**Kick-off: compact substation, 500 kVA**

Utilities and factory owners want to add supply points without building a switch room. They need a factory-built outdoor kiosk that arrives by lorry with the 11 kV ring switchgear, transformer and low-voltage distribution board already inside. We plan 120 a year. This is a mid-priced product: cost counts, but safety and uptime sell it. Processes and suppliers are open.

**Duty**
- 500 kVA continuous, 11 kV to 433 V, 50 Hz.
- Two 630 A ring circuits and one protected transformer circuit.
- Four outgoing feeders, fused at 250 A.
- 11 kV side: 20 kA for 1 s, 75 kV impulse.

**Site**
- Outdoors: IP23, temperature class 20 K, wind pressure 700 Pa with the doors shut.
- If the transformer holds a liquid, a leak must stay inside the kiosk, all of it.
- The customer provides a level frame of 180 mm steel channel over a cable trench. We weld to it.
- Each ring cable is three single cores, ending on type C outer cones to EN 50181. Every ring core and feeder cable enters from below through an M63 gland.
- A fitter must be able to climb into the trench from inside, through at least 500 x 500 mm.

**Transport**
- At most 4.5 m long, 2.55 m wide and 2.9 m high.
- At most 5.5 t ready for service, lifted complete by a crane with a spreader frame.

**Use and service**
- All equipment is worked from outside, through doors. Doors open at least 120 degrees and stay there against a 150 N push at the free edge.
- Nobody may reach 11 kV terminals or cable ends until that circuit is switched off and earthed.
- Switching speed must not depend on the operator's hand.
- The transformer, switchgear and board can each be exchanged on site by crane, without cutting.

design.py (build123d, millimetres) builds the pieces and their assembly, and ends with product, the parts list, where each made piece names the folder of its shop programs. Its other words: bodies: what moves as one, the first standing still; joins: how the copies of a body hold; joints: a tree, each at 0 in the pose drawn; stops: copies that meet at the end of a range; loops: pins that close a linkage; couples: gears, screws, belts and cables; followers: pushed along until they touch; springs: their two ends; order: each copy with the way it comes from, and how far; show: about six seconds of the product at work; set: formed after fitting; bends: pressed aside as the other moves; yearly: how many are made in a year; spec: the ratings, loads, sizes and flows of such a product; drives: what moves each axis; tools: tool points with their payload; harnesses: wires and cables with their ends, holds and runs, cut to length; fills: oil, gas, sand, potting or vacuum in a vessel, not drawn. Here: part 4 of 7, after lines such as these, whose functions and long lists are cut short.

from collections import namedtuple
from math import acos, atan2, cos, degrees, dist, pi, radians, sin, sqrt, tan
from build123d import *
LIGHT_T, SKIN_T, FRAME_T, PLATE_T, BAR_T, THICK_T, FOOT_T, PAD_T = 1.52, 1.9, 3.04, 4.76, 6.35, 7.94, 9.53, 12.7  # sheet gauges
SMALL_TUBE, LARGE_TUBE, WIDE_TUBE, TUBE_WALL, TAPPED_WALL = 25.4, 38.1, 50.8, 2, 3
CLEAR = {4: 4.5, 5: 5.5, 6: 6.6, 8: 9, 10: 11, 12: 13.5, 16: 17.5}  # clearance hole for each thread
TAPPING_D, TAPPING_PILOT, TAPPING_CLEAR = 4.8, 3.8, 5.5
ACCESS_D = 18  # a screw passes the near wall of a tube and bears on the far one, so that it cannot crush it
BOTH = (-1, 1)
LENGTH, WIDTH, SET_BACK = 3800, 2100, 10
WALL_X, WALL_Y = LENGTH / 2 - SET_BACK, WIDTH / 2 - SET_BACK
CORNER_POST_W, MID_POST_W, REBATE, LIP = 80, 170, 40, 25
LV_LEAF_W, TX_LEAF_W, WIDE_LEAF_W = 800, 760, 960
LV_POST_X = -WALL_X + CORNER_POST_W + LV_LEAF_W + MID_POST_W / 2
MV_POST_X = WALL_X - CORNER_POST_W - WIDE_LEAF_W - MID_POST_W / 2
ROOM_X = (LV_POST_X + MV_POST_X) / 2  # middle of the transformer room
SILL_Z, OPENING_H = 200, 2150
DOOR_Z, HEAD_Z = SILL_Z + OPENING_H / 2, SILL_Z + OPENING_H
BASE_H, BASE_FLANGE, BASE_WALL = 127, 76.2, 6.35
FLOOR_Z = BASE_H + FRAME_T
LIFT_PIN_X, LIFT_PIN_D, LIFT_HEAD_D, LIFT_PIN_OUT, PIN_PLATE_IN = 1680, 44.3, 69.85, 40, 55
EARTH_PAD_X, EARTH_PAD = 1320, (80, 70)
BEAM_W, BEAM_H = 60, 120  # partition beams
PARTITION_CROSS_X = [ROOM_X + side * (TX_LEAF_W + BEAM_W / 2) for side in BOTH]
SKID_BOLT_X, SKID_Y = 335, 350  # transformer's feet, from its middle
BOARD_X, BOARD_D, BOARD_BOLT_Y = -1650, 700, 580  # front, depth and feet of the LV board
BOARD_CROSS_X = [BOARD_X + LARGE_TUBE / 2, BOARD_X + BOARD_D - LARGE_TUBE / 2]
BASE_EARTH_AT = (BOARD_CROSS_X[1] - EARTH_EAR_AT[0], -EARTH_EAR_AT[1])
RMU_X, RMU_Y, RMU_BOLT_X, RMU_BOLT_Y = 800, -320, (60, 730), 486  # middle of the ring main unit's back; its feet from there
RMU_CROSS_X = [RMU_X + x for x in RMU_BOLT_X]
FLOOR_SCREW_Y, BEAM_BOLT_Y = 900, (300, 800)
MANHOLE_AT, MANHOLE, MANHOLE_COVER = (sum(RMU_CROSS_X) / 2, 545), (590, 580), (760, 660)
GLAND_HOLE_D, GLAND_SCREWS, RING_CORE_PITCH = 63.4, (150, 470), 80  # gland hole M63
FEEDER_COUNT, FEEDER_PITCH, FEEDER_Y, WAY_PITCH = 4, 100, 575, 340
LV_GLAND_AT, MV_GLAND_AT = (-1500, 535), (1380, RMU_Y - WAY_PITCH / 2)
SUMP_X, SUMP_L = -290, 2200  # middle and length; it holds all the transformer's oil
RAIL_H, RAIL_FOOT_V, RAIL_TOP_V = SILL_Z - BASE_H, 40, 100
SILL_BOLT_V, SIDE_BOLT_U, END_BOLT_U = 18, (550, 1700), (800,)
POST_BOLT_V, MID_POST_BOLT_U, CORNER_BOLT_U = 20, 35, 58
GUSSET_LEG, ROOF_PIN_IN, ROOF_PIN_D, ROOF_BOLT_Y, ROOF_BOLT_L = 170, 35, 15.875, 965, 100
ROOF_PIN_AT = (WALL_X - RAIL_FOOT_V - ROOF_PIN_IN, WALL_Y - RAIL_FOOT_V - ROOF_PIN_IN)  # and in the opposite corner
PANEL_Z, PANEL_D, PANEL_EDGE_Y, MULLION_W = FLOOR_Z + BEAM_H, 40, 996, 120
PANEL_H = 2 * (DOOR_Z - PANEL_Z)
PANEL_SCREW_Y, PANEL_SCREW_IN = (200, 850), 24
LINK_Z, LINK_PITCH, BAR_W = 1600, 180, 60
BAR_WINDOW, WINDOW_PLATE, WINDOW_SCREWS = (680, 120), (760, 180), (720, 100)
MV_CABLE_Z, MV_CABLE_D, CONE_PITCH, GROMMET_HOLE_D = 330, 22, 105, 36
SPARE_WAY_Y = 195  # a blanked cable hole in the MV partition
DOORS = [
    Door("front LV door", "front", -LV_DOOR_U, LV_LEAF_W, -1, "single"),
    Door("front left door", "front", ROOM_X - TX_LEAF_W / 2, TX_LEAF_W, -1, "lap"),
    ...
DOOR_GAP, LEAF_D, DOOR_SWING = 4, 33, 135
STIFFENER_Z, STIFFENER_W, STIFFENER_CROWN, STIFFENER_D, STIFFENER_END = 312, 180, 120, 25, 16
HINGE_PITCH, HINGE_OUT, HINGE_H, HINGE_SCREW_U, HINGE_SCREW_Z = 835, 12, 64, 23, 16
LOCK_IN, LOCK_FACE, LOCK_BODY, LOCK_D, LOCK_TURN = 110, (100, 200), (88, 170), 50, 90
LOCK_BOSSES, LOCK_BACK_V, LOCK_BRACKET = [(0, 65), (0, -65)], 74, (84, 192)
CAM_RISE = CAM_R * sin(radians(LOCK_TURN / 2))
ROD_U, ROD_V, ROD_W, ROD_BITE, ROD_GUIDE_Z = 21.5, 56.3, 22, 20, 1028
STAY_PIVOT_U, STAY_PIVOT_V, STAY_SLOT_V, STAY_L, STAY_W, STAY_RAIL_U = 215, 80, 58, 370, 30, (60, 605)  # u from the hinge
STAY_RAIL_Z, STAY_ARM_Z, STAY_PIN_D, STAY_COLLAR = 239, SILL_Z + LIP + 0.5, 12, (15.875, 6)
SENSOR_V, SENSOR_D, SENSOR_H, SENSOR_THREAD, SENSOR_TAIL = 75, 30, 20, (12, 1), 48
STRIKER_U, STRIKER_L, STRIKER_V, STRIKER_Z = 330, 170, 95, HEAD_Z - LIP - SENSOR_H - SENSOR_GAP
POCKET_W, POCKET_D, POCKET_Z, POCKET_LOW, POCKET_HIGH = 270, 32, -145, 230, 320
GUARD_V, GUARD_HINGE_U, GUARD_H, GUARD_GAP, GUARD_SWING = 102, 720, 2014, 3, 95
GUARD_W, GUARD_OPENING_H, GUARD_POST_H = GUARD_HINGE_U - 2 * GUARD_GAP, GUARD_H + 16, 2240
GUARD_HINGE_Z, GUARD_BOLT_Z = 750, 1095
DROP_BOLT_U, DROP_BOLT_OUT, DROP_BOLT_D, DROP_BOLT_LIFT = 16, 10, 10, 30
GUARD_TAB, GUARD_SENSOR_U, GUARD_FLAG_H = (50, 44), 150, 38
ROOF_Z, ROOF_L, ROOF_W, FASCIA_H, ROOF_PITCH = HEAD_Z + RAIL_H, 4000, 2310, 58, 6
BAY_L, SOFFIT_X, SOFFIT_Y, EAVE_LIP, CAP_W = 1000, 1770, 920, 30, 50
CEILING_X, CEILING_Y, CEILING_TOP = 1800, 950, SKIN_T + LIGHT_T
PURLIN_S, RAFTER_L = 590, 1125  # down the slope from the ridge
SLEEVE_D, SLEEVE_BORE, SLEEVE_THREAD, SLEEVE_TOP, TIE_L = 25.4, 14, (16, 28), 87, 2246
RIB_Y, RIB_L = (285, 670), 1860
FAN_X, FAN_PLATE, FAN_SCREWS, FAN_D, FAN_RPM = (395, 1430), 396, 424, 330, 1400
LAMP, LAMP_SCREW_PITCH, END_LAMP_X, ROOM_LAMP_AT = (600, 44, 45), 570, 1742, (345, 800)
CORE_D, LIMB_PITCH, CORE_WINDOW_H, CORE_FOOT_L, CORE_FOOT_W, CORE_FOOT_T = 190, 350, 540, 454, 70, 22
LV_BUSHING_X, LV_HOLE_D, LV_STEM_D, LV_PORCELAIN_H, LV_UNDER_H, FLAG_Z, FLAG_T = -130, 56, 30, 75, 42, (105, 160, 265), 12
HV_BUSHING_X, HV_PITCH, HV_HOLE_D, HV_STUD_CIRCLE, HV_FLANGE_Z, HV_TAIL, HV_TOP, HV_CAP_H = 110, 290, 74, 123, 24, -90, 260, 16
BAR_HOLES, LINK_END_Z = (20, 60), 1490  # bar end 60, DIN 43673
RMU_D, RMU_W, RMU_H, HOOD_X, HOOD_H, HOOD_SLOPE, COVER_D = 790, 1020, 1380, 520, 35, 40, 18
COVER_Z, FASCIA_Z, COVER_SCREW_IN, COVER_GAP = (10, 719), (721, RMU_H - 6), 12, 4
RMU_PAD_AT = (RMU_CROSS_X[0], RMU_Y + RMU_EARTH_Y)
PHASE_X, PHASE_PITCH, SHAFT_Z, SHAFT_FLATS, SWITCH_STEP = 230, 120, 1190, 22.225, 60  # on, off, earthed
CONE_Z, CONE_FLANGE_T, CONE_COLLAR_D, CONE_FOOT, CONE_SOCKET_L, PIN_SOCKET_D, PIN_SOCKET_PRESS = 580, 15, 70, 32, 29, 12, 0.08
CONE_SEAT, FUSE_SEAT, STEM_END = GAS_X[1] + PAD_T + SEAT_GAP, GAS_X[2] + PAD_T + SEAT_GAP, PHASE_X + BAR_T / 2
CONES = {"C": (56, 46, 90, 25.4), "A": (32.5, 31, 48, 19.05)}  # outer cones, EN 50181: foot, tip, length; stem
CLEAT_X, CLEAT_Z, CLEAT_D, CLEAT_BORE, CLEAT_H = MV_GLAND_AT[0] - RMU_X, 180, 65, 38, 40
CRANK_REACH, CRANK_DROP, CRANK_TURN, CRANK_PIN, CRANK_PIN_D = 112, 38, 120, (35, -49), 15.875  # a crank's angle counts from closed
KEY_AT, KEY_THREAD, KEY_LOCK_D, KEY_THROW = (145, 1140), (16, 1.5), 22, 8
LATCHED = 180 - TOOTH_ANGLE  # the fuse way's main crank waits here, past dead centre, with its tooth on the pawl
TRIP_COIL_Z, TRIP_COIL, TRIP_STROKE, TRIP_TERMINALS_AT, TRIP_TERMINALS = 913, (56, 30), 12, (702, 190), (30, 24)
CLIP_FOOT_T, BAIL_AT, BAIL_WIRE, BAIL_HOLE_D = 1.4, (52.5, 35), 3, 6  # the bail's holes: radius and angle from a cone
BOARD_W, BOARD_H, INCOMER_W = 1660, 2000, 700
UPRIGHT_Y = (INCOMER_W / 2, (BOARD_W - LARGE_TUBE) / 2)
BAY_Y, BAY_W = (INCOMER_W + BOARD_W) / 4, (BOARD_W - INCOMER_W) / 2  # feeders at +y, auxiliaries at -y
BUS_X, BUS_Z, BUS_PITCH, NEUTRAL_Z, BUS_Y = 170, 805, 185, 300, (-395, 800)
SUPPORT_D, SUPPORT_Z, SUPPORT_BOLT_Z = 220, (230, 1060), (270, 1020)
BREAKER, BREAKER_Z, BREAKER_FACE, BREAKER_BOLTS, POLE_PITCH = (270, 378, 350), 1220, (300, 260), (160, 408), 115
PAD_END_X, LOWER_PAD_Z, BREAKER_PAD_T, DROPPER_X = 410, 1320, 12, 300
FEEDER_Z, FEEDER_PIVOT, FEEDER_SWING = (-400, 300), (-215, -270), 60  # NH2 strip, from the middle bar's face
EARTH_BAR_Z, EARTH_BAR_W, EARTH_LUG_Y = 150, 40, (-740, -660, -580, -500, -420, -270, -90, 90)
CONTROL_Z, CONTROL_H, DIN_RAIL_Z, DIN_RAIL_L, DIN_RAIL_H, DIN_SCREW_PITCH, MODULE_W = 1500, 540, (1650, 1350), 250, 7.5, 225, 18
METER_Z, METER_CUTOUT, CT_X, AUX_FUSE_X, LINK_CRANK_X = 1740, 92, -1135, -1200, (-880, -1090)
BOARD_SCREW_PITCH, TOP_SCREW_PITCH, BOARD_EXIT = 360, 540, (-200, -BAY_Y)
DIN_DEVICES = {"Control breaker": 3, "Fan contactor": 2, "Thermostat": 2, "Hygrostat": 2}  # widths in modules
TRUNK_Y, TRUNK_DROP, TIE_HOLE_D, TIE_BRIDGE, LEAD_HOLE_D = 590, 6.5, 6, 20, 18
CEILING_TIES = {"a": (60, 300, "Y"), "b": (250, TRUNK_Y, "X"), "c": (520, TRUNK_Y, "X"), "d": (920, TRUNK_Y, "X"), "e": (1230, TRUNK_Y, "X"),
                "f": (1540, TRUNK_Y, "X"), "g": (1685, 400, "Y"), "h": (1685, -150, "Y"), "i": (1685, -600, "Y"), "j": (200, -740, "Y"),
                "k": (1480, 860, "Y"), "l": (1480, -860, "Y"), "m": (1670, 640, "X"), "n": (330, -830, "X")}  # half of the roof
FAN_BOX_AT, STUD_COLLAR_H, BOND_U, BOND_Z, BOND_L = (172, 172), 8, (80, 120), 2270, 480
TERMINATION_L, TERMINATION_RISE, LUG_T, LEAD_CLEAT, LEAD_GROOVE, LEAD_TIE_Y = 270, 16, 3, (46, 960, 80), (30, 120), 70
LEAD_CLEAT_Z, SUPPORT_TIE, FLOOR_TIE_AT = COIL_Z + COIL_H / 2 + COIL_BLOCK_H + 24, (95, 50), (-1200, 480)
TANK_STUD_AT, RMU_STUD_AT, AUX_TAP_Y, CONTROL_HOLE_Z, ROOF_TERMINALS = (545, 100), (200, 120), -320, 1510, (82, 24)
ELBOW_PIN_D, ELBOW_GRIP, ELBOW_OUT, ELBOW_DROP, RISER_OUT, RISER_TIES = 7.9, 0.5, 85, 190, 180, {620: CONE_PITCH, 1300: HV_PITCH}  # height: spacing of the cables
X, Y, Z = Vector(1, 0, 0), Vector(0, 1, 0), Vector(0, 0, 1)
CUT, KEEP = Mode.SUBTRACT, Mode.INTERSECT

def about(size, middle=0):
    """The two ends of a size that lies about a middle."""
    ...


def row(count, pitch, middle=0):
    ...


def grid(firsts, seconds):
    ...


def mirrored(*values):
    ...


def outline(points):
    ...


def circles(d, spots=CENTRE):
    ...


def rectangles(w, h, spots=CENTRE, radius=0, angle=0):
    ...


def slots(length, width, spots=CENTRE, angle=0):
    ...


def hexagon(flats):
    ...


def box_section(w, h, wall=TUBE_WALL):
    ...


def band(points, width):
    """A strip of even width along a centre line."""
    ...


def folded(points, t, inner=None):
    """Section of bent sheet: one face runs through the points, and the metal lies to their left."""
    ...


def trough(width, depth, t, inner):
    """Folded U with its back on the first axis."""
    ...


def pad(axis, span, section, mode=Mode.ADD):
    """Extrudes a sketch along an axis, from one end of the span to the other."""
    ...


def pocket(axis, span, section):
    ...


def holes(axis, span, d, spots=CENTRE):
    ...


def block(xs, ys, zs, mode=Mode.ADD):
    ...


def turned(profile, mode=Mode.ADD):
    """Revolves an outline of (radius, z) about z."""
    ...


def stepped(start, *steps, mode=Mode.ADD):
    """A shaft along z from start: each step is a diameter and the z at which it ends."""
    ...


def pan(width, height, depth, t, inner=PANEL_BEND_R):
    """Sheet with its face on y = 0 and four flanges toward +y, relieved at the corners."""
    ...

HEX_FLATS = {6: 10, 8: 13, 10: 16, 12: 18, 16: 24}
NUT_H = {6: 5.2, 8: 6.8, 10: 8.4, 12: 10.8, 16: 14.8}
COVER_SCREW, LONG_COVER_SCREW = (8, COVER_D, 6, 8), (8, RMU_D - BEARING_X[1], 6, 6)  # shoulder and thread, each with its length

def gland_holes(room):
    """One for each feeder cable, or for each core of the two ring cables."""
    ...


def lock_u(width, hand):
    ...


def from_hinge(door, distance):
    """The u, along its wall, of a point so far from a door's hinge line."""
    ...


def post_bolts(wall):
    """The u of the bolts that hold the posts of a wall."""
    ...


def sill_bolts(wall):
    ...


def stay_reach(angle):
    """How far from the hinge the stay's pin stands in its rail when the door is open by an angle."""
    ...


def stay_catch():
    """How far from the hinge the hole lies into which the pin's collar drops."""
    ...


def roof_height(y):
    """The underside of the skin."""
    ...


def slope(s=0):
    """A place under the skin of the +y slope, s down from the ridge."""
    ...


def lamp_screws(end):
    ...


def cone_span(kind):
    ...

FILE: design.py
def make_cable_cleat():
    with BuildPart() as part:
        pad("Z", about(CLEAT_H), rectangles(CLEAT_D, 3 * RING_CORE_PITCH, radius=8))
        holes("Z", about(CLEAT_H), CLEAT_BORE, grid([0], row(3, RING_CORE_PITCH)))
        holes("X", about(CLEAT_D), CLEAR[10], grid(about(RING_CORE_PITCH), [0]))
    return part.part


def make_panel_unit(w, h, bezel, depth, sheet=LIGHT_T):
    """An instrument that clips into a cut-out in a face on y = 0."""
    with BuildPart() as part:
        pad("Y", (-6, 0), rectangles(w + bezel, h + bezel, radius=2))
        pad("Y", (0, depth), rectangles(w - 0.2, h - 0.2))
        pad("Z", about(h / 2), outline([(-w / 2 - 0.6, sheet), (w / 2 + 0.6, sheet), (w / 2 - 1, 12), (1 - w / 2, 12)]))  # spring barbs
    return part.part


# ======================================== LV board and link bars ========================================

BUS_LEVELS = [NEUTRAL_Z, *row(3, -BUS_PITCH, BUS_Z)]  # N, L1, L2, L3
PAD_HOLES_X = [PAD_END_X - x for x in BAR_HOLES]
BREAKER_PADS_Z = [LINK_Z - BAR_T / 2 - BREAKER_PAD_T / 2 - FLOOR_Z - BREAKER_Z, LOWER_PAD_Z + BREAKER_PAD_T / 2 - BREAKER_Z]
POLES_Y = [row(4, LINK_PITCH)[0], *row(3, POLE_PITCH)]  # the neutral passes beside the breaker, so that the star point is always earthed
TOP_SCREWS = grid(about(TOP_SCREW_PITCH), mirrored(UPRIGHT_Y[1]))


def make_board_rail():
    with BuildPart() as part:
        pad("Y", about(BOARD_W), box_section(LARGE_TUBE, LARGE_TUBE, TAPPED_WALL))
        holes("Z", (-LARGE_TUBE / 2, 0), CLEAR[10], grid([0], mirrored(BOARD_BOLT_Y)))
        holes("Z", (0, LARGE_TUBE / 2), ACCESS_D, grid([0], mirrored(BOARD_BOLT_Y)))
        holes("X", (-LARGE_TUBE / 2, 0), 6, [(y, 0) for bay in row(3, BAY_Y) for y in about(BOARD_SCREW_PITCH, bay)])  # M6
    return part.part


def make_board_upright():
    with BuildPart() as part:
        pad("Z", (LARGE_TUBE, BOARD_H - LARGE_TUBE), box_section(LARGE_TUBE, LARGE_TUBE, TAPPED_WALL))
        holes("Y", about(LARGE_TUBE), 6, grid([0], SUPPORT_BOLT_Z))  # M6
        holes("X", (0, LARGE_TUBE / 2), 6, [(0, EARTH_BAR_Z)])  # M6
    return part.part


def make_board_tie():
    with BuildPart() as part:
        pad("X", about(BOARD_D - 2 * LARGE_TUBE), box_section(LARGE_TUBE, LARGE_TUBE, TAPPED_WALL))
        holes("Y", about(LARGE_TUBE), 6, grid(about(BOARD_SCREW_PITCH), [0]))  # M6
        holes("Z", (0, LARGE_TUBE / 2), 6, grid(about(TOP_SCREW_PITCH), [0]))  # M6
    return part.part


def make_board_top():
    with BuildPart() as part:
        block(about(BOARD_D), about(BOARD_W), (0, LIGHT_T))
        holes("Z", (0, LIGHT_T), CLEAR[6], TOP_SCREWS)
        pocket("Z", (0, LIGHT_T), rectangles(120, 8, grid(row(3, 150), row(16, 30))))
        pocket("Z", (0, LIGHT_T), rectangles(*ROOF_TERMINALS, [BOARD_EXIT]))
    return part.part


def make_board_cover(width, windows=()):
    """windows: width, height, and the middle of each from the cover's foot."""
    with BuildPart() as part:
        pan(width - COVER_GAP, BOARD_H - COVER_GAP, COVER_D, LIGHT_T)
        holes("Y", (0, LIGHT_T), CLEAR[COVER_SCREW[0]], grid(about(BOARD_SCREW_PITCH), about(BOARD_H - LARGE_TUBE)))
        pocket("Y", (0, LIGHT_T), rectangles(100, 8, grid(row(3, 120), row(4, 20, 100 - BOARD_H / 2))))
        for w, h, u, z in windows:
            pocket("Y", (0, LIGHT_T), rectangles(w, h, [(u, z - BOARD_H / 2)]))
    return part.part


def make_incomer_cover():
    return make_board_cover(INCOMER_W, [(BREAKER_FACE[0] + 4, BREAKER_FACE[1] + 4, 0, BREAKER_Z + BREAKER[2] / 2), (METER_CUTOUT, METER_CUTOUT, 0, METER_Z)])  # cutout 92


def make_feeder_cover():
    return make_board_cover(BAY_W, [(FEEDER_COUNT * FEEDER_PITCH + 4, FEEDER_Z[1] - FEEDER_Z[0] + 4, BAY_Y - FEEDER_Y, BUS_Z + sum(FEEDER_Z) / 2)])


def make_control_cover():
    return make_board_cover(BAY_W, [(sum(DIN_DEVICES.values()) * MODULE_W + 2, 46, 0, DIN_RAIL_Z[0])])


def make_breaker_shelf():
    with BuildPart() as part:
        pad("Y", about(INCOMER_W - LARGE_TUBE), Rot(Z=180) * trough(BREAKER[0] - 20, 40, PLATE_T, PLATE_T))
        holes("Z", (-PLATE_T, 0), 10, grid(*map(about, BREAKER_BOLTS)))  # M10
    return part.part


def make_control_plate():
    with BuildPart() as part:
        block((0, SKIN_T), about(BAY_W - 10), about(CONTROL_H, CONTROL_Z))
        holes("X", (0, SKIN_T), TAPPING_PILOT, grid(about(DIN_SCREW_PITCH), DIN_RAIL_Z))
        holes("X", (0, SKIN_T), GROMMET_HOLE_D, [(0, CONTROL_HOLE_Z)])
    return part.part


def make_bar_support():
    with BuildPart() as part:
        block((0, SUPPORT_D), about(FOOT_T), SUPPORT_Z)
        pocket("Y", about(FOOT_T), slots(BAR_W + BAR_T, BAR_T + 0.1, grid([BUS_X + BAR_T / 2], BUS_LEVELS), 90))
        holes("Y", about(FOOT_T), CLEAR[6], grid([LARGE_TUBE / 2], SUPPORT_BOLT_Z))
        holes("Y", about(FOOT_T), TIE_HOLE_D, grid(about(TIE_BRIDGE, SUPPORT_TIE[0]), [z + SUPPORT_TIE[1] for z in BUS_LEVELS]))
    return part.part


def make_lv_busbar():
    with BuildPart() as part:
        block((0, BAR_T), BUS_Y, about(BAR_W))
        holes("X", (0, BAR_T), CLEAR[12], grid(POLES_Y + row(FEEDER_COUNT, FEEDER_PITCH, FEEDER_Y), [0]))
        holes("X", (0, BAR_T), 6, [(AUX_TAP_Y, 0)])  # M6
    return part.part


def make_earth_bar():
    with BuildPart() as part:
        block((0, BAR_T), about(BOARD_W - 8), about(EARTH_BAR_W))
        holes("X", (0, BAR_T), CLEAR[6], grid(mirrored(*UPRIGHT_Y), [0]))
        holes("X", (0, BAR_T), CLEAR[12], grid([*EARTH_LUG_Y, *row(FEEDER_COUNT, FEEDER_PITCH, FEEDER_Y)], [0]))
    return part.part


def make_dropper(pole):
    """From a lower pad of the breaker, or from the neutral link bar, down behind the other busbars to its own."""
    level, face, top = BUS_LEVELS[pole], BUS_X + BAR_T, LOWER_PAD_Z if pole else LINK_Z - BAR_T / 2 - FLOOR_Z
    with BuildPart() as part:
        pad("Y", about(BAR_W), folded([(PAD_END_X, top), (DROPPER_X, top), (DROPPER_X, level + 95), (face, level + 95), (face, level - BAR_W / 2)], BAR_T))
        holes("Z", (top - BAR_T, top), CLEAR[12], grid(PAD_HOLES_X, [0]))
        holes("X", (face, face + BAR_T), CLEAR[12], [(0, level)])
    return part.part


def make_link_bar(pole):
    """From a transformer flag through the partition to an upper pad of the breaker, or to the neutral dropper."""
    flag, pads, shift = ROOM_X + LV_BUSHING_X - FLAG_T / 2, [BOARD_X + x for x in PAD_HOLES_X], POLES_Y[pole] - row(4, LINK_PITCH)[pole]
    plan = [(0, 0), (LINK_CRANK_X[0], 0), (LINK_CRANK_X[1], shift), (BOARD_X, shift)] if pole else [(0, 0), (BOARD_X, 0)]
    with BuildPart() as part:
        pad("Y", about(3 * LINK_PITCH), folded([(flag, LINK_END_Z - LINK_Z), (flag, BAR_T / 2), (pads[1] - BAR_HOLES[0], BAR_T / 2)], BAR_T))
        pad("Z", (LINK_END_Z - LINK_Z, BAR_T), band(plan, BAR_W), KEEP)
        holes("X", (flag - BAR_T, flag), CLEAR[12], grid([0], [LINK_END_Z - LINK_Z + z for z in BAR_HOLES]))
        holes("Z", about(BAR_T), CLEAR[12], grid(pads, [shift]))
        holes("Z", about(BAR_T), 8, [(AUX_FUSE_X, shift)] if pole else [])  # M8
    return part.part


def make_bar_fuse():
    """Screws into a link bar, so that no thin wire is left unfused; its terminal is on top."""
    with BuildPart() as part:
        stepped(-8, (8, 0), (26, 70))
    return part.part


def make_window_plate():
    """One of two halves that close the partition round the link bars."""
    with BuildPart() as part:
        block(about(WINDOW_PLATE[0]), (-BAR_T, 0), (0, WINDOW_PLATE[1] / 2))
        pocket("Y", (-BAR_T, 0), slots(BAR_W + BAR_T + 2, BAR_T + 0.1, grid(row(4, LINK_PITCH), [0])))
        holes("Y", (-BAR_T, 0), TAPPING_CLEAR, grid(about(WINDOW_SCREWS[0]), [WINDOW_SCREWS[1] / 2]))
    return part.part


def make_current_transformer():
    with BuildPart() as part:
        pad("X", about(40), rectangles(84, 90, radius=8))
        pocket("X", about(40), rectangles(BAR_W + 1, 11, [(0, (BAR_T - 11) / 2)]))  # CT window for bar 60x10
    return part.part


def make_breaker():
    depth, width, height = BREAKER
    with BuildPart() as part:
        block((0, depth), about(width), (0, height))
        block((20, depth - 20), about(BREAKER_BOLTS[1] + 30), (0, 4))
        holes("Z", (0, 4), CLEAR[10], grid(about(BREAKER_BOLTS[0], depth / 2), about(BREAKER_BOLTS[1])))
        pad("X", (-30, 0), rectangles(*BREAKER_FACE, [(0, height / 2)], 6))
        pad("X", (-34, -30), circles(28, grid((-30, 20), [height / 2 + 40])) + rectangles(60, 170, [(100, height / 2)]))  # buttons, trip unit
        pad("X", (-42, -30), rectangles(22, 190, [(-110, height / 2)], 5))  # charging lever
        pad("X", (depth, PAD_END_X), rectangles(BAR_W, BREAKER_PAD_T, grid(POLES_Y[1:], BREAKER_PADS_Z)))
        holes("Z", (0, height), 12, grid(PAD_HOLES_X, POLES_Y[1:]))  # M12
    return part.part


def make_feeder_base():
    (low, high), (x, z), half = FEEDER_Z, FEEDER_PIVOT, FEEDER_PITCH / 2 - 0.5
    lip = [tuple(Vector(x, z) + Vector(-15, s).rotate(Axis.Z, FEEDER_SWING))[:2] for s in (10, 40)]  # the open lid rests on it
    with BuildPart() as part:
        pad("Y", (-half, half), outline([(0, low), (0, high), (x + 25, high), (x + 25, z - 20), (x - 10, z - 20), *lip, (lip[1][0], low)]))
        for side in BOTH:
            block((x - 15, x + 25), (side * half, side * (half - 8)), (z - 20, z + 15))
        pad("Y", (-half, half), circles(10, [FEEDER_PIVOT]))
        holes("X", (-25, 0), 12, grid([0], row(3, BUS_PITCH)))  # M12
    return part.part


def make_feeder_lid():
    length, span = FEEDER_Z[1] - FEEDER_PIVOT[1] - 10, about(FEEDER_PITCH - 17.2)
    with BuildPart() as part:
        pad("Y", span, circles(30) + rectangles(30, length, [(0, length / 2)]) + rectangles(10, length - 60, [(20, length / 2 + 30)]))
        pad("Y", about(60), outline([(-15, length), (-55, length), (-55, length - 60), (-45, length - 60), (-45, length - 14), (-15, length - 14)]))
        pocket("X", (-15, -13), rectangles(44, 90, grid([0], row(3, 150, length / 2 - 10)), 5))  # fuse windows
        holes("Y", span, 10.1)
    return part.part


def make_din_rail():
    """DIN rail 35 x 7.5, IEC 60715; the front of its lips is x = 0."""
    with BuildPart() as part:
        pad("Y", about(DIN_RAIL_L), band([(0.5, -17.5), (0.5, -13), (DIN_RAIL_H - 0.5, -13), (DIN_RAIL_H - 0.5, 13), (0.5, 13), (0.5, 17.5)], 1))
        pocket("X", (DIN_RAIL_H - 1, DIN_RAIL_H), slots(15, 5.3, grid(row(DIN_RAIL_L // 25, 25), [0])))
    return part.part


def make_din_device(modules, height=90, nose=True):
    span = about(modules * MODULE_W - 0.2)
    with BuildPart() as part:
        block((-44, 4), span, about(height))
        if nose:
            block((-66, -44), span, about(45))
        block((0, 1.2), span, about(35.2), CUT)  # DIN foot
        block((0, 4), span, about(31), CUT)
    return part.part


# ======================================== What holds and ends the cables ========================================


def tie_holes(end):
    ties = [tie for tie in CEILING_TIES.values() if (tie[0] > BAY_L) == end]
    return [spot for x, y, along in ties for spot in (grid([x], about(TIE_BRIDGE, y)) if along == "X" else grid(about(TIE_BRIDGE, x), [y]))]


def make_cable_bracket():
    """Stands off the MV partition; the three cables are tied to it."""
    half, out = HV_PITCH + 40, MV_CABLE_D / 2 + FRAME_T - RISER_OUT
    with BuildPart() as part:
        pad("Z", about(40), folded([(half + 35, 0), (half, 0), (half, out), (-half, out), (-half, 0), (-half - 35, 0)], FRAME_T))
        holes("Y", (out - FRAME_T, out), 10, [(u, 0) for cable in [0, *mirrored(*RISER_TIES.values())] for u in about(MV_CABLE_D + 6, cable)])
    return part.part

def make_elbow():
    """Screened plug for cone A; its cable leaves toward -y."""
    foot, tip, length, _ = CONES["A"]
    with BuildPart() as part:
        stepped(0, (56, ELBOW_OUT + 28))
        pad("Y", (-ELBOW_DROP, 0), circles(40, [(0, ELBOW_OUT)]))
        turned([(0, 0), (foot / 2 - ELBOW_GRIP, 0), (tip / 2 - ELBOW_GRIP, length), (3.9, length), (3.9, length - 30), (0, length - 30)], CUT)
    return part.part


def make_bail():
    """Spring wire that hooks into the clamp plate and keeps an elbow on its cone. It is drawn square"""
    leg, back, plate = BAIL_AT[0] + 1, ELBOW_OUT + 28 + BAIL_WIRE / 2 - 0.3, CONE_SEAT + CONE_FLANGE_T - cone_span("A")[0]
    with BuildPart() as part:
        pad("Y", about(BAIL_WIRE), band([(0, back), (30, back), (leg, back - 24), (leg, plate - 5)], BAIL_WIRE))
        pad("Y", about(BAIL_WIRE), outline([(leg, plate - 5), (leg + BAIL_WIRE / 2, plate - 5), (leg + BAIL_WIRE / 2 + 0.8, plate), (leg, plate)]))
        mirror(about=Plane.YZ)
    return part.part


def make_termination():
    """Lug M12 and shedded sleeve on the end of an MV cable, which leaves toward +x."""
    axis = [(0, TERMINATION_RISE)]
    with BuildPart() as part:
        pad("Z", (0, LUG_T), slots(72, 26, [(23, 0)]))
        block((32, 50), about(14), (0, TERMINATION_RISE))
        pad("X", (36, TERMINATION_L), circles(27, axis))
        for x in row(3, 45, TERMINATION_L / 2):
            pad("X", about(4, x), circles(76, axis))
        holes("Z", (0, LUG_T), 13)
    return part.part


def lead_ties():
    return [(u, 0) for y in row(3, LIMB_PITCH) + row(3, LIMB_PITCH, LEAD_TIE_Y) for u in about(TIE_BRIDGE, y)]


def make_lead_cleat():
    """Each limb's leads rise in a groove; the long lead of the delta crosses in front of them."""
    with BuildPart() as part:
        pad("X", (0, LEAD_CLEAT[0]), rectangles(*LEAD_CLEAT[1:]))
        pocket("Z", about(LEAD_CLEAT[2]), rectangles(2 * LEAD_GROOVE[0], LEAD_GROOVE[1], grid([LEAD_CLEAT[0]], row(3, LIMB_PITCH, LEAD_TIE_Y / 2))))
        holes("X", (0, LEAD_CLEAT[0]), TIE_HOLE_D, lead_ties())
    return part.part


def make_earth_stud():
    with BuildPart() as part:
        stepped(0, (25, 3), (16, STUD_COLLAR_H), (8, 22))
        pad("Z", (STUD_COLLAR_H + 2, STUD_COLLAR_H + 2 + NUT_H[8]), hexagon(HEX_FLATS[8]))
    return part.part


# ======================================== Layout and order of assembly ========================================

PLACES, BODIES = {}, {"frame": []}
JOINS, JOINTS, STOPS, LOOPS, COUPLES, DRIVES, FOLLOWERS, SPRINGS, BENDS, HARNESSES = ([] for _ in range(10))
HERE = Location()
CRANE = Z * 2800  # the lift that clears the walls


def facing(point, way):
    """The place of a round piece at a point, with its z along a way."""
    return Plane(origin=point, z_dir=way).location


class Bench:
    """A frame in which copies are placed, with the steps that put them together. A path leads from a copy's place outward."""

    def __init__(self, frame=HERE, body="frame", steps=None):
        self.frame, self.body, self.steps = frame, body, [] if steps is None else steps

    def at(self, place=HERE, body=None):
        """The same steps, seen from another place or for another body."""
        return Bench(self.frame * place, body or self.body, self.steps)

    def aside(self, place=HERE, body=None):
        """A sub-assembly that is built apart and fitted later."""
        return Bench(self.frame * place, body or self.body)

    def point(self, *xyz):
        return [round(value, 3) for value in (self.frame * Pos(*xyz)).position]

    def way(self, vector):
        return [round(value, 4) for value in (self.frame * Pos(vector)).position - self.frame.position]

    def place(self, piece, place=HERE, **joins):
        """Places a copy and gives its name; weld=, press= and so on name the copies that it is joined to."""
        PLACES.setdefault(piece, []).append(self.frame * place)
        name = f"{piece}-{len(PLACES[piece])}"
        BODIES.setdefault(self.body, []).append(name)
        for kind, others in joins.items():
            JOINS.extend([name, other, kind] for other in ([others] if isinstance(others, str) else others))
        return name

    def step(self, names, *path):
        moves = {"path": [self.way(move) for move in path]} if len(path) > 1 else {"from": self.way(path[0].normalized()), "travel": round(path[0].length)} if path else {}
        self.steps.append({"put": list(names), **moves})
        return names

    def put(self, piece, place=HERE, *path, **joins):
        return self.step([self.place(piece, place, **joins)], *path)[0]

    def put_all(self, piece, places, *path, **joins):
        return self.step([self.place(piece, place, **joins) for place in places], *path)

    def screw(self, piece, points, way, *path, **joins):
        """Screws or nuts that bear at the points, with their heads toward the way."""
        return self.put_all(piece, [facing(point, way) for point in points], *(path or [way * 60]), **joins)

    def pour(self, piece, *inserts):
        """Casts a piece round its inserts."""
        self.put(piece, HERE, Z * 600, overmould=self.step([self.place(insert) for insert in inserts]))

    def fit(self, name, group, *path):
        self.steps.append({"group": name, "steps": group.steps})
        self.step(["@" + name], *path)

    def joint(self, name, kind, on, point, way, **more):
        """A joint that moves the body of the same name."""
        JOINTS.append({"name": name, "type": kind, "on": on, "moves": name, "at": self.point(*point), "axis": self.way(way), **more})


def stop(joint, at, *between):
    STOPS.append({"joint": joint, "at": at, "between": list(between)})


def copies(piece, shape):
    return [place * shape for place in PLACES[piece]]


WALLS = {"front": Pos(0, -WALL_Y), "MV": Pos(WALL_X, 0) * Rot(Z=90), "back": Pos(0, WALL_Y) * Rot(Z=180), "LV": Pos(-WALL_X, 0) * Rot(Z=270)}
CORNERS = [frame * Pos(-WALL_Y if wall in ("MV", "LV") else -WALL_X, 0) for wall, frame in WALLS.items()]
PARTITIONS = {"LV": Pos(ROOM_X - TX_LEAF_W, 0) * Rot(Z=90), "MV": Pos(ROOM_X + TX_LEAF_W, 0) * Rot(Z=-90)}  # y leads away from the transformer
HALF_TURNS = [HERE, Rot(Z=180)]
BOARD_SITE, TX_SITE, RMU_SITE = Pos(BOARD_X, 0, FLOOR_Z), Pos(ROOM_X, 0, FLOOR_Z), Pos(RMU_X, RMU_Y, FLOOR_Z)
TERMINALS, SILLS = {}, {}  # the studs and bolts on which wires end; the sill rails of each wall
TRIPPED = {"trip coil": TRIP_STROKE, "fuse switch main": CRANK_TURN - LATCHED}
KEY_FREE = {**TRIPPED, "fuse switch earth": CRANK_TURN, "fuse switch": 2 * SWITCH_STEP, "guard key": KEY_THROW}


def guard_unbolted(wall):
    """The transformer is dead and earthed, its doors in this wall stand open, and the guards' bolt is drawn."""
    doors = {f"{wall} right door lock": LOCK_TURN, f"{wall} right door": DOOR_SWING, f"{wall} left door": DOOR_SWING}
    return {**KEY_FREE, **doors, f"{wall} guard bolt": DROP_BOLT_LIFT}


def lay_base(shop):
    front = shop.at(WALLS["front"]).put("Base side rail")
    bearers = [("Board bearer", BOARD_CROSS_X[0], 180), ("Earth bearer", BOARD_CROSS_X[1], 180)] + [("RMU bearer", x, 0) for x in RMU_CROSS_X]
    bearers += [("Partition bearer", PARTITION_CROSS_X[0], 180), ("Transformer bearer", ROOM_X - SKID_BOLT_X, 180)]
    bearers += [("Transformer bearer", ROOM_X + SKID_BOLT_X, 0), ("Partition bearer", PARTITION_CROSS_X[1], 0)]
    sump = [shop.put("Sump sheet", Pos(SUMP_X, 0), Y * 200, weld=front)]
    sump.append(shop.put("Sump sheet", Pos(SUMP_X, 0) * Rot(Z=180), Y * 200, weld=[front, *sump]))
    cross = [shop.put(piece, Pos(x, 0) * Rot(Z=turn), Y * 200, weld=[front] + [sump[x < SUMP_X]] * (abs(x - SUMP_X) < SUMP_L / 2)) for piece, x, turn in bearers]
    back = shop.put("Base side rail", WALLS["back"], Y * 200, weld=cross + sump)
    for wall in ("MV", "LV"):
        shop.at(WALLS[wall]).put("Base end rail", HERE, -Y * 200, weld=[front, back])
    for spot, bearer in ((BASE_EARTH_AT, cross[1]), (RMU_PAD_AT, cross[2])):
        shop.put("Earth pad", Pos(*spot, BASE_H) * Rot(Z=90) * Rot(X=-90), Z * 60, weld=bearer)
    for wall, rail in (("front", front), ("back", back)):
        side = shop.at(WALLS[wall] * Pos(0, -SET_BACK, BASE_H / 2))
        for end in BOTH:
            plate = side.put("Pin plate", Pos(end * LIFT_PIN_X, PIN_PLATE_IN), X * end * 60, Y * 40, Z * 200, weld=rail)
            side.put("Lifting pin", facing((end * LIFT_PIN_X, 0, 0), -Y), -Y * 120, weld=[rail, plate])
            side.put("Earth pad", Pos(end * EARTH_PAD_X, 0), -Y * 60, weld=rail)
    for wall in ("front", "back"):
        shop.at(WALLS[wall]).screw("Bolt M12x12", [(u, -SET_BACK - PAD_T, BASE_H / 2) for u in mirrored(EARTH_PAD_X)], -Y)

    for turn in HALF_TURNS:
        shop.put("Transformer floor", Pos(ROOM_X, 0, BASE_H) * turn, Z * 100)
    for room, centre in (("LV", LV_GLAND_AT), ("MV", MV_GLAND_AT)):
        shop.put(f"{room} floor", Pos(0, 0, BASE_H), Z * 100)
        gland = shop.at(Pos(*centre, FLOOR_Z))
        plate = gland.put(f"{room} gland plate", HERE, Z * 60)
        gland.screw("Button screw M6x12", [(x, y, FRAME_T) for x, y in grid(*map(about, GLAND_SCREWS))], Z)
        gland.put_all("Blind grommet", [Pos(0, y) for y in gland_holes(room)], Z * 60, snap=plate)
    screws = grid([*BOARD_CROSS_X, *RMU_CROSS_X, *about(2 * SKID_BOLT_X, ROOM_X)], mirrored(FLOOR_SCREW_Y))
    shop.screw("Button screw M8x12", [(x, y, FLOOR_Z) for x, y in screws], Z)
    TERMINALS["base"] = shop.put("Bolt M12x12", Pos(*BASE_EARTH_AT, BASE_H + PAD_T), Z * 60)
    cover = shop.aside(Pos(*MANHOLE_AT, FLOOR_Z))
    cover.put("Grip", HERE, Z * 60, weld=cover.put("Manhole cover"))
    shop.fit("manhole cover", cover, Z * 60)
    shop.screw("Button screw M8x12", [(x, MANHOLE_AT[1], FLOOR_Z + FRAME_T) for x in RMU_CROSS_X], Z)


def weld_ring(ring, kind, z, beam):
    """Six rails and two partition beams. Gives the rails of each wall, from left to right."""
    rails = {}
    side = ring.at(WALLS["front"] * Pos(0, 0, z))
    first = side.put(f"Front long {kind}")
    rails["front"] = [first, side.put(f"Front short {kind}", HERE, X * 100, weld=first)]
    beams = [ring.put("Partition beam", frame * beam, Y * 200, weld=first) for frame in PARTITIONS.values()]
    for frame, web in zip(PARTITIONS.values(), beams):
        ring.at(frame * beam).put("Beam grommet", facing((TRUNK_Y, 0, BEAM_H / 2), Y), Y * 80, snap=web)
    side = ring.at(WALLS["back"] * Pos(0, 0, z))
    last = side.put(f"Back long {kind}", HERE, -Y * 200, weld=beams)
    rails["back"] = [side.put(f"Back short {kind}", HERE, -Y * 200, weld=last), last]
    for wall, ends in (("MV", [rails["front"][1], rails["back"][0]]), ("LV", [first, last])):
        rails[wall] = [ring.at(WALLS[wall]).put(f"End {kind}", Pos(0, 0, z), -Y * 200, weld=ends)] * 2
    return rails


def bolt_posts(shop, z, way):
    for wall, frame in WALLS.items():
        for u in post_bolts(wall):
            middle = min((LV_POST_X, MV_POST_X) if wall == "front" else (-LV_POST_X, -MV_POST_X), key=lambda x: abs(x - u))
            behind_partition = wall in ("front", "back") and abs(middle - u) < MID_POST_W
            along = X * (150 if (u > 0) == behind_partition else -150)
            shop.at(frame).screw("Bolt M10x16", [(u, POST_BOLT_V, z)], way, way * 25, along, Y * 110, Z * 200)


def lay_walls(shop):
    ring = shop.aside()
    SILLS.update(weld_ring(ring, "sill", SILL_Z, Pos(0, 0, FLOOR_Z)))
    shop.fit("sill ring", ring, Z * 200)
    for wall, frame in WALLS.items():
        shop.at(frame).screw("Bolt M10x16", [(u, SILL_BOLT_V, FLOOR_Z) for u in sill_bolts(wall)], Z, Z * 30, Y * 110, Z * 200)
    for frame in PARTITIONS.values():
        shop.at(frame).screw("Bolt M8x16", [(y, BEAM_W / 2, FLOOR_Z + FRAME_T) for y in mirrored(*BEAM_BOLT_Y)], Z, Z * 30, Y * 50, Z * 200)

    posts = [("Corner post", corner) for corner in CORNERS]
    for wall, left, right in (("front", LV_POST_X, MV_POST_X), ("back", -MV_POST_X, -LV_POST_X)):
        posts += [("Mid post", WALLS[wall] * Pos(left, 0)), ("Mid post", WALLS[wall] * Pos(right, 0) * Rot(Y=180))]
    for k, (piece, place) in enumerate(posts, 1):
        upright = shop.aside(Pos(0, 0, DOOR_Z) * place)
        shell = upright.put(piece)
        for end in BOTH:
            upright.put(f"{piece} plate", Pos(0, 0, end * (OPENING_H - FOOT_T) / 2), Z * end * 60, weld=shell)
        shop.fit(f"post {k}", upright, Z * 200)
    bolt_posts(shop, SILL_Z - FRAME_T, -Z)

    for room, frame in PARTITIONS.items():
        wall, middle = shop.aside(frame), (PANEL_EDGE_Y + MULLION_W / 2) / 2
        left = wall.put(f"{room} partition left", Pos(-middle, 0, DOOR_Z))
        lengths = {"LV": [("Lower mullion", PANEL_Z), ("Upper mullion", LINK_Z + BAR_WINDOW[1] / 2)], "MV": [("Long mullion", PANEL_Z)]}[room]
        mullions = [wall.put(piece, Pos(0, 0, z), X * 100, weld=left) for piece, z in lengths]  # spot welds
        right = wall.put(f"{room} partition right", Pos(middle, 0, DOOR_Z), X * 100, weld=mullions)
        if room == "MV":
            for u, sheet in zip(row(3, CONE_PITCH), (left, mullions[0], right)):
                wall.put("Cable grommet", facing((u, 0, MV_CABLE_Z), Y), Y * 80, snap=sheet)
            wall.put("Partition blank", facing((-SPARE_WAY_Y, 0, MV_CABLE_Z), Y), Y * 80, snap=left)
            wall.put_all("Cable bracket", [Pos(0, 0, z) for z in RISER_TIES], -Y * 60, weld=[left, right])
        shop.fit(f"{room} partition", wall, CRANE)
        shop.at(frame).screw("Bolt M6x12", [(y, PANEL_SCREW_IN, PANEL_Z + LIGHT_T) for y in mirrored(*PANEL_SCREW_Y)], Z)


def lay_guards(shop, wall):
    place = WALLS[wall] * Pos(ROOM_X if wall == "front" else -ROOM_X, GUARD_V, DOOR_Z)
    gate, middle = shop.aside(place), LARGE_TUBE / 2
    threshold = gate.put("Guard threshold", Pos(0, middle, -GUARD_OPENING_H / 2 - middle))
    posts = [gate.put("Guard post", Pos(hand * (TX_LEAF_W - middle), middle) * HALF_TURNS[hand < 0], X * hand * 60, weld=threshold) for hand in BOTH]
    gate.put("Guard header", Pos(0, middle, GUARD_OPENING_H / 2 + middle), Y * 100, weld=posts)
    rest = gate.put("Guard stop", Pos(0, 0, -GUARD_OPENING_H / 2), Y * 100, weld=threshold)
    gate.put("Door sensor", Pos(GUARD_SENSOR_U, 0, GUARD_OPENING_H / 2 + middle - 2) * Rot(X=90), -Y * 60)
    bolt, half = f"{wall} guard bolt", SMALL_TUBE / 2
    for hand, word, upright in zip(BOTH, ("left", "right"), posts):
        name, centre = f"{wall} {word} guard", hand * GUARD_HINGE_U / 2
        leaf = gate.aside(body=name)
        outer = leaf.put("Guard stile", Pos(centre + hand * (GUARD_W / 2 - half), half) * Rot(Y=90))
        rails = leaf.put_all("Guard rail", [Pos(centre, half, z) for z in row(3, GUARD_H / 2 - half)], Y * 60, weld=outer)
        inner = leaf.put("Guard stile", Pos(centre - hand * (GUARD_W / 2 - half), half) * Rot(Y=90), Y * 60, weld=rails)
        leaf.put("Guard mesh", Pos(centre, SMALL_TUBE), Y * 60, weld=[outer, inner])
        if hand > 0:  # the tab traps the left leaf, the flag faces the trip switch
            leaf.put("Guard tab", Rot(X=90), -Y * 60, weld=inner)
            leaf.put("Guard flag", Pos(GUARD_SENSOR_U, 0, GUARD_H / 2), Z * 60, weld=rails[2])
        gate.fit(name, leaf, -Y * 100)
        if hand > 0:
            foot = gate.at(Pos(DROP_BOLT_U, -DROP_BOLT_OUT, -GUARD_H / 2), name)
            case, pin = foot.step([foot.place("Drop bolt case", weld=inner), foot.at(body=bolt).place("Drop bolt")], Z * 40, -Y * 60)
            foot.joint(bolt, "slide", name, (0, 0, 215), Z, range=[0, DROP_BOLT_LIFT], after=KEY_FREE, holds_by="hand")
            for end in (0, DROP_BOLT_LIFT):
                stop(bolt, end, pin, case)
        for z in mirrored(GUARD_HINGE_Z):
            hinge = Pos(hand * GUARD_HINGE_U, -HINGE_OUT, z) * Rot(Y=0 if hand > 0 else 180)
            gate.step([gate.place("Guard hinge base", hinge, weld=upright), leaf.place("Guard hinge flap", hinge, weld=outer)], -Y * 60)
        first = {**guard_unbolted(wall), **({f"{wall} right guard": GUARD_SWING} if hand < 0 else {})}
        gate.joint(name, "hinge", "frame", (hand * GUARD_HINGE_U, -HINGE_OUT, GUARD_HINGE_Z), Z * hand, range=[0, GUARD_SWING], after=first, holds_by="hand")
        stop(name, 0, inner, rest)
    site = shop.at(place)
    site.fit(f"{wall} guards", gate, Y * 50, CRANE)
    for hand in BOTH:
        site.screw("Bolt M6x12", [(hand * (TX_LEAF_W - TUBE_WALL), middle, z) for z in mirrored(GUARD_BOLT_Z)], -X * hand, -X * hand * 60, Y * 60, CRANE)


def rail_at(rails, door):
    return rails[door.wall][door.u > (MV_POST_X if door.wall == "front" else -MV_POST_X)]


def bond_studs(door):
    """The feet of a door's earth studs, on the leaf and under the head rail."""
    return (from_hinge(door, BOND_U[0]), SKIN_T, BOND_Z), (from_hinge(door, BOND_U[1]), SENSOR_V, HEAD_Z - LIP)


def lay_head(shop):
    ring = shop.aside()
    rails = weld_ring(ring, "head", HEAD_Z, Pos(0, 0, 2 * DOOR_Z - FLOOR_Z) * Rot(Y=180))
    for corner, wall, before in zip(CORNERS, WALLS, ("LV", "front", "MV", "back")):
        ring.put("Gusset", corner * Pos(RAIL_FOOT_V, RAIL_FOOT_V, ROOF_Z), Z * 60, weld=[rails[wall][0], rails[before][1]])
    for (wall, turn), end in grid(list(zip(("back", "front"), HALF_TURNS)), BOTH):
        ring.put("Roof lug", turn * Pos(end * BAY_L, ROOF_BOLT_Y, ROOF_Z), Z * 60, weld=rails[wall][end < 0])
    for door in DOORS:
        TERMINALS[door.name] = ring.put("Earth stud", WALLS[door.wall] * facing(bond_studs(door)[1], -Z), -Z * 60, weld=rail_at(rails, door))
        if door.kind != "lap":
            ring.put("Door sensor", WALLS[door.wall] * Pos(from_hinge(door, STRIKER_U), SENSOR_V, HEAD_Z - LIP) * Rot(Y=180), -Z * 60)
    shop.fit("head ring", ring, Z * 300)
    bolt_posts(shop, HEAD_Z + FRAME_T, Z)
    for frame in PARTITIONS.values():
        shop.at(frame).screw("Bolt M6x12", [(y, PANEL_SCREW_IN, PANEL_Z + PANEL_H - LIGHT_T) for y in mirrored(*PANEL_SCREW_Y)], -Z)


def fit_lock(leaf, door):
    """A quarter turn of the handle draws both rods out of sill and head."""
    name = f"{door.name} lock"
    lock = leaf.at(Pos(lock_u(door.width, door.hand), 0))
    for side, word in zip(BOTH, ("lower", "upper")):
        rod = f"{door.name} {word} rod"
        lock.at(body=rod).put("Lock rod", Pos(-side * ROD_U, ROD_V, side * CAM_RISE) * Rot(Y=90 - side * 90), -Z * side * 130, Y * 60, CRANE)
        lock.joint(rod, "slide", door.name, (-side * ROD_U, ROD_V + PLATE_T / 2, side * ROD_GUIDE_Z), -Z * side, range=[0, 2 * CAM_RISE])
        LOOPS.append({"between": [rod, name], "type": "slot", "at": lock.point(-side * CAM_RISE, ROD_V + PLATE_T / 2, side * CAM_RISE), "axis": lock.way(Y), "along": lock.way(X)})
    case, handle = lock.step([lock.place("Lock pan"), lock.at(body=name).place("Lock handle")], -Y * 100)
    lock.put("Lock bracket", HERE, Y * 102, CRANE)
    lock.screw("Button screw M6x12", [(u, LOCK_BACK_V + SKIN_T, z) for u, z in LOCK_BOSSES], Y, Y * 60, CRANE)
    lock.joint(name, "hinge", door.name, (0, LOCK_D - 10, 0), -Y, range=[0, LOCK_TURN], holds_by=[case, handle])
    for end in (0, LOCK_TURN):
        stop(name, end, handle, case)


def lay_door(shop, door):
    hand, locking, word = door.hand, door.kind != "lap", "left" if door.hand < 0 else "right"
    site = shop.at(WALLS[door.wall] * Pos(door.u, 0, DOOR_Z))
    leaf, edge = site.aside(body=door.name), hand * door.width / 2
    skin = leaf.put(f"Leaf {door.width} {word if locking else 'lap'}")
    leaf.put_all(f"Stiffener {door.width}", [Pos(0, SKIN_T, z) for z in mirrored(STIFFENER_Z)], Y * 60, weld=skin)  # spot welds
    rail = leaf.put(f"Stay rail {word}", Pos(edge, 0, STAY_RAIL_Z - DOOR_Z), Y * 60, weld=skin)
    if door.kind == "pair":
        leaf.put("Document pocket", Pos(0, SKIN_T, POCKET_Z), Y * 100, weld=skin)
    if locking:
        leaf.put("Striker", Pos(edge - hand * STRIKER_U, 0, STRIKER_Z - DOOR_Z) * Rot(Y=180), Y * 100, weld=skin)
        guides = [Pos(lock_u(door.width, hand) - side * ROD_U, 0, side * ROD_GUIDE_Z) * Rot(Y=90 + side * 90) for side in BOTH]
        leaf.put_all("Rod guide", guides, Y * 100, weld=skin)
    else:
        leaf.put("Lap strip", Pos(door.width / 2 - DOOR_GAP - SKIN_T, 0), Y * 100, weld=skin)
    bond_door(door, leaf.put("Earth stud", Pos(-door.u, 0, -DOOR_Z) * facing(bond_studs(door)[0], Y), Y * 60, weld=skin))
    leaf.put(f"Door seal {door.width}" + ("" if locking else " lap"), HERE, Y * 100, clamp=skin)
    name, height = f"{door.name} stay", STAY_ARM_Z - DOOR_Z
    pivot, slider = Vector(edge - hand * STAY_PIVOT_U, STAY_PIVOT_V, height), Vector(edge - hand * stay_reach(0), STAY_SLOT_V, height)
    stay = site.aside(Plane(pivot, x_dir=slider - pivot, z_dir=Z).location, name)
    pin = stay.put("Stay pin", Pos(STAY_L, 0), Z * 30, weld=stay.put("Stay arm"))
    leaf.fit(name, stay, X * hand * (stay_reach(0) - stay_catch()), -Z * 10, Y * 100)
    site.fit(door.name, leaf, -Y * 200)

    for z in row(3, HINGE_PITCH):
        hinge = Pos(edge, -HINGE_OUT, z) * Rot(Y=0 if hand > 0 else 180)
        site.step([site.place("Hinge base", hinge), leaf.place("Hinge flap", hinge)], -Y * 60)
    heights, from_above = row(3, HINGE_PITCH, hand * HINGE_SCREW_Z), (Y * 16, -X * hand * 170, Y * 110, CRANE)
    out_of_post = (Y * 22, X * hand * 110, Y * 110, CRANE) if door.width == TX_LEAF_W else (Y * 130, -X * hand * 250, CRANE)
    site.screw("Bolt M8x12", [(edge + hand * HINGE_SCREW_U, FRAME_T, z) for z in heights], Y, *out_of_post)
    site.at(body=door.name).screw("Bolt M8x12", [(edge - hand * HINGE_SCREW_U, SKIN_T, z) for z in heights], Y, *from_above)
    if locking:
        fit_lock(site.at(body=door.name), door)
    trap = door.name if locking else door.name.replace("left", "right")
    first = {f"{trap} lock": LOCK_TURN, **({} if locking else {trap: DOOR_SWING})}
    site.joint(door.name, "hinge", "frame", (edge, -HINGE_OUT, 0), Z * hand, range=[0, DOOR_SWING], after=first, holds_by="hand")

    site.put("Stay pivot", Pos(pivot.X, pivot.Y, SILL_Z + LIP - DOOR_Z), Z * 40, Y * 36, CRANE, stake=rail_at(SILLS, door))
    site.joint(name, "hinge", "frame", pivot, Z * hand)
    LOOPS.append({"between": [door.name, name], "type": "slot", "at": site.point(*(slider - Z * 6.5)), "axis": [0, 0, 1], "along": site.way(X)})
    stop(door.name, DOOR_SWING, rail, pin)


def lay_roof(shop):
    roof, half = shop.aside(Pos(0, 0, ROOF_Z)), SMALL_TUBE / 2
    eaves = [roof.put("Eave")]
    gables = [roof.at(turn).put("Gable", Pos(ROOF_L / 2, 0), X * 300, weld=eaves) for turn in HALF_TURNS]
    eaves.append(roof.put("Eave", HALF_TURNS[1], -Y * 300, weld=gables))
    for turn, eave in zip(HALF_TURNS, eaves):
        roof.put("Roof pin", turn * Pos(*ROOF_PIN_AT), -Z * 60, weld=eave)
    ceilings = []
    for turn, end in grid(HALF_TURNS, (False, True)):
        sheet = roof.put("End ceiling" if end else "Middle ceiling", turn * Pos(0, 0, SKIN_T), Z * 250, weld=eaves)
        ceilings.append(sheet)
        bay = roof.at(turn * Pos(FAN_X[end], 0, CEILING_TOP + half))
        ribs = bay.put_all("Long rib", [Pos(x, 0) * Rot(Z=90) for x in mirrored(RIB_Y[0])], Z * 250, weld=sheet)
        bay.put_all("Cross rib", [Pos(0, y) for y in mirrored(*RIB_Y)], Z * 250, weld=ribs)
        if not end:
            bay.put_all("Inner rib", [Pos(0, y) * Rot(Z=90) for y in mirrored(sum(RIB_Y) / 2)], Z * 250, weld=sheet)
            bay.put_all("Outer rib", [Pos(0, y) * Rot(Z=90) for y in mirrored((RIB_Y[1] + half + RIB_L / 2) / 2)], Z * 250, weld=sheet)
    trusses, rafters = row(3, BAY_L), []
    for x, sheets in zip(trusses, (ceilings[2:], ceilings[::2], ceilings[:2])):
        tie = roof.put("Truss tie", Pos(x, 0, CEILING_TOP + half) * Rot(Z=90), Z * 250, weld=sheets)
        web = roof.put("Truss web", Pos(x, 0), Z * 250, weld=tie)
        rafters.append([roof.put("Rafter", Pos(x, 0) * turn * slope(), Z * 250, weld=web) for turn in HALF_TURNS])
    ends, purlins = [[gables[1]] * 2, *rafters, [gables[0]] * 2], []
    for k, x in enumerate(row(4, BAY_L)):
        outer = abs(x) > BAY_L
        piece, bay = "End purlin" if outer else "Middle purlin", roof.at(Pos(x + outer * x / abs(x) * (WIDE_TUBE / 2 - SKIN_T) / 2, 0))
        bay.put(piece, Pos(0, 0, roof_height(LARGE_TUBE / 2 - 3) - half), Z * 250, weld=[ends[k][0], ends[k + 1][0]])
        purlins.append([bay.put(piece, turn * slope(PURLIN_S) * Pos(0, 0, -half), Z * 250, weld=[ends[k][n], ends[k + 1][n]]) for n, turn in enumerate(HALF_TURNS)])
    skins = [roof.put("End roof skin" if abs(x) > BAY_L else "Middle roof skin", Pos(x, 0) * HALF_TURNS[x < 0], Z * 250, weld=eaves + purlins[k]) for k, x in enumerate(row(4, BAY_L))]
    for k, x in enumerate(trusses):
        roof.put("Sleeve seam cap" if x else "Seam cap", Pos(x, 0), Z * 250, weld=skins[k:k + 2])
        for turn, rafter, eave in zip(HALF_TURNS, rafters[k], eaves) if x else ():
            roof.put("Roof sleeve", Pos(x, 0) * turn * Pos(0, ROOF_BOLT_Y), Z * 250, weld=[rafter, eave])

    for k, (turn, end) in enumerate(grid(HALF_TURNS, (False, True)), 1):
        ceiling, name = roof.at(turn * Pos(0, 0, SKIN_T)), f"fan {k}"
        fan = ceiling.at(Pos(FAN_X[end], 0))
        motor = fan.step([fan.place("Fan case"), fan.at(body=name).place("Fan rotor")], -Z * 200)
        fan.screw("Tapping screw", [(x, y, -1.5) for x, y in grid(about(FAN_SCREWS), about(FAN_SCREWS))], -Z)
        fan.joint(name, "hinge", "frame", (0, 0, 55), -Z)  # clockwise from above, it blows into the roof
        DRIVES.append({"joint": name, "by": motor, "rated": 0.35, "peak": 0.6, "speed": FAN_RPM * 6, "brake": False})
        ceiling.put("Lamp", Pos(END_LAMP_X, 0) * Rot(Z=90) if end else Pos(*ROOM_LAMP_AT), -Z * 100)
        ceiling.screw("Tapping screw", [(x, y, -2) for x, y in lamp_screws(end)], -Z)
    shop.fit("roof", roof, Z * 300)
    shop.screw("Roof bolt", [(x, y, ROOF_Z + SLEEVE_TOP) for x, y in grid(mirrored(BAY_L), mirrored(ROOF_BOLT_Y))], Z, Z * 200)
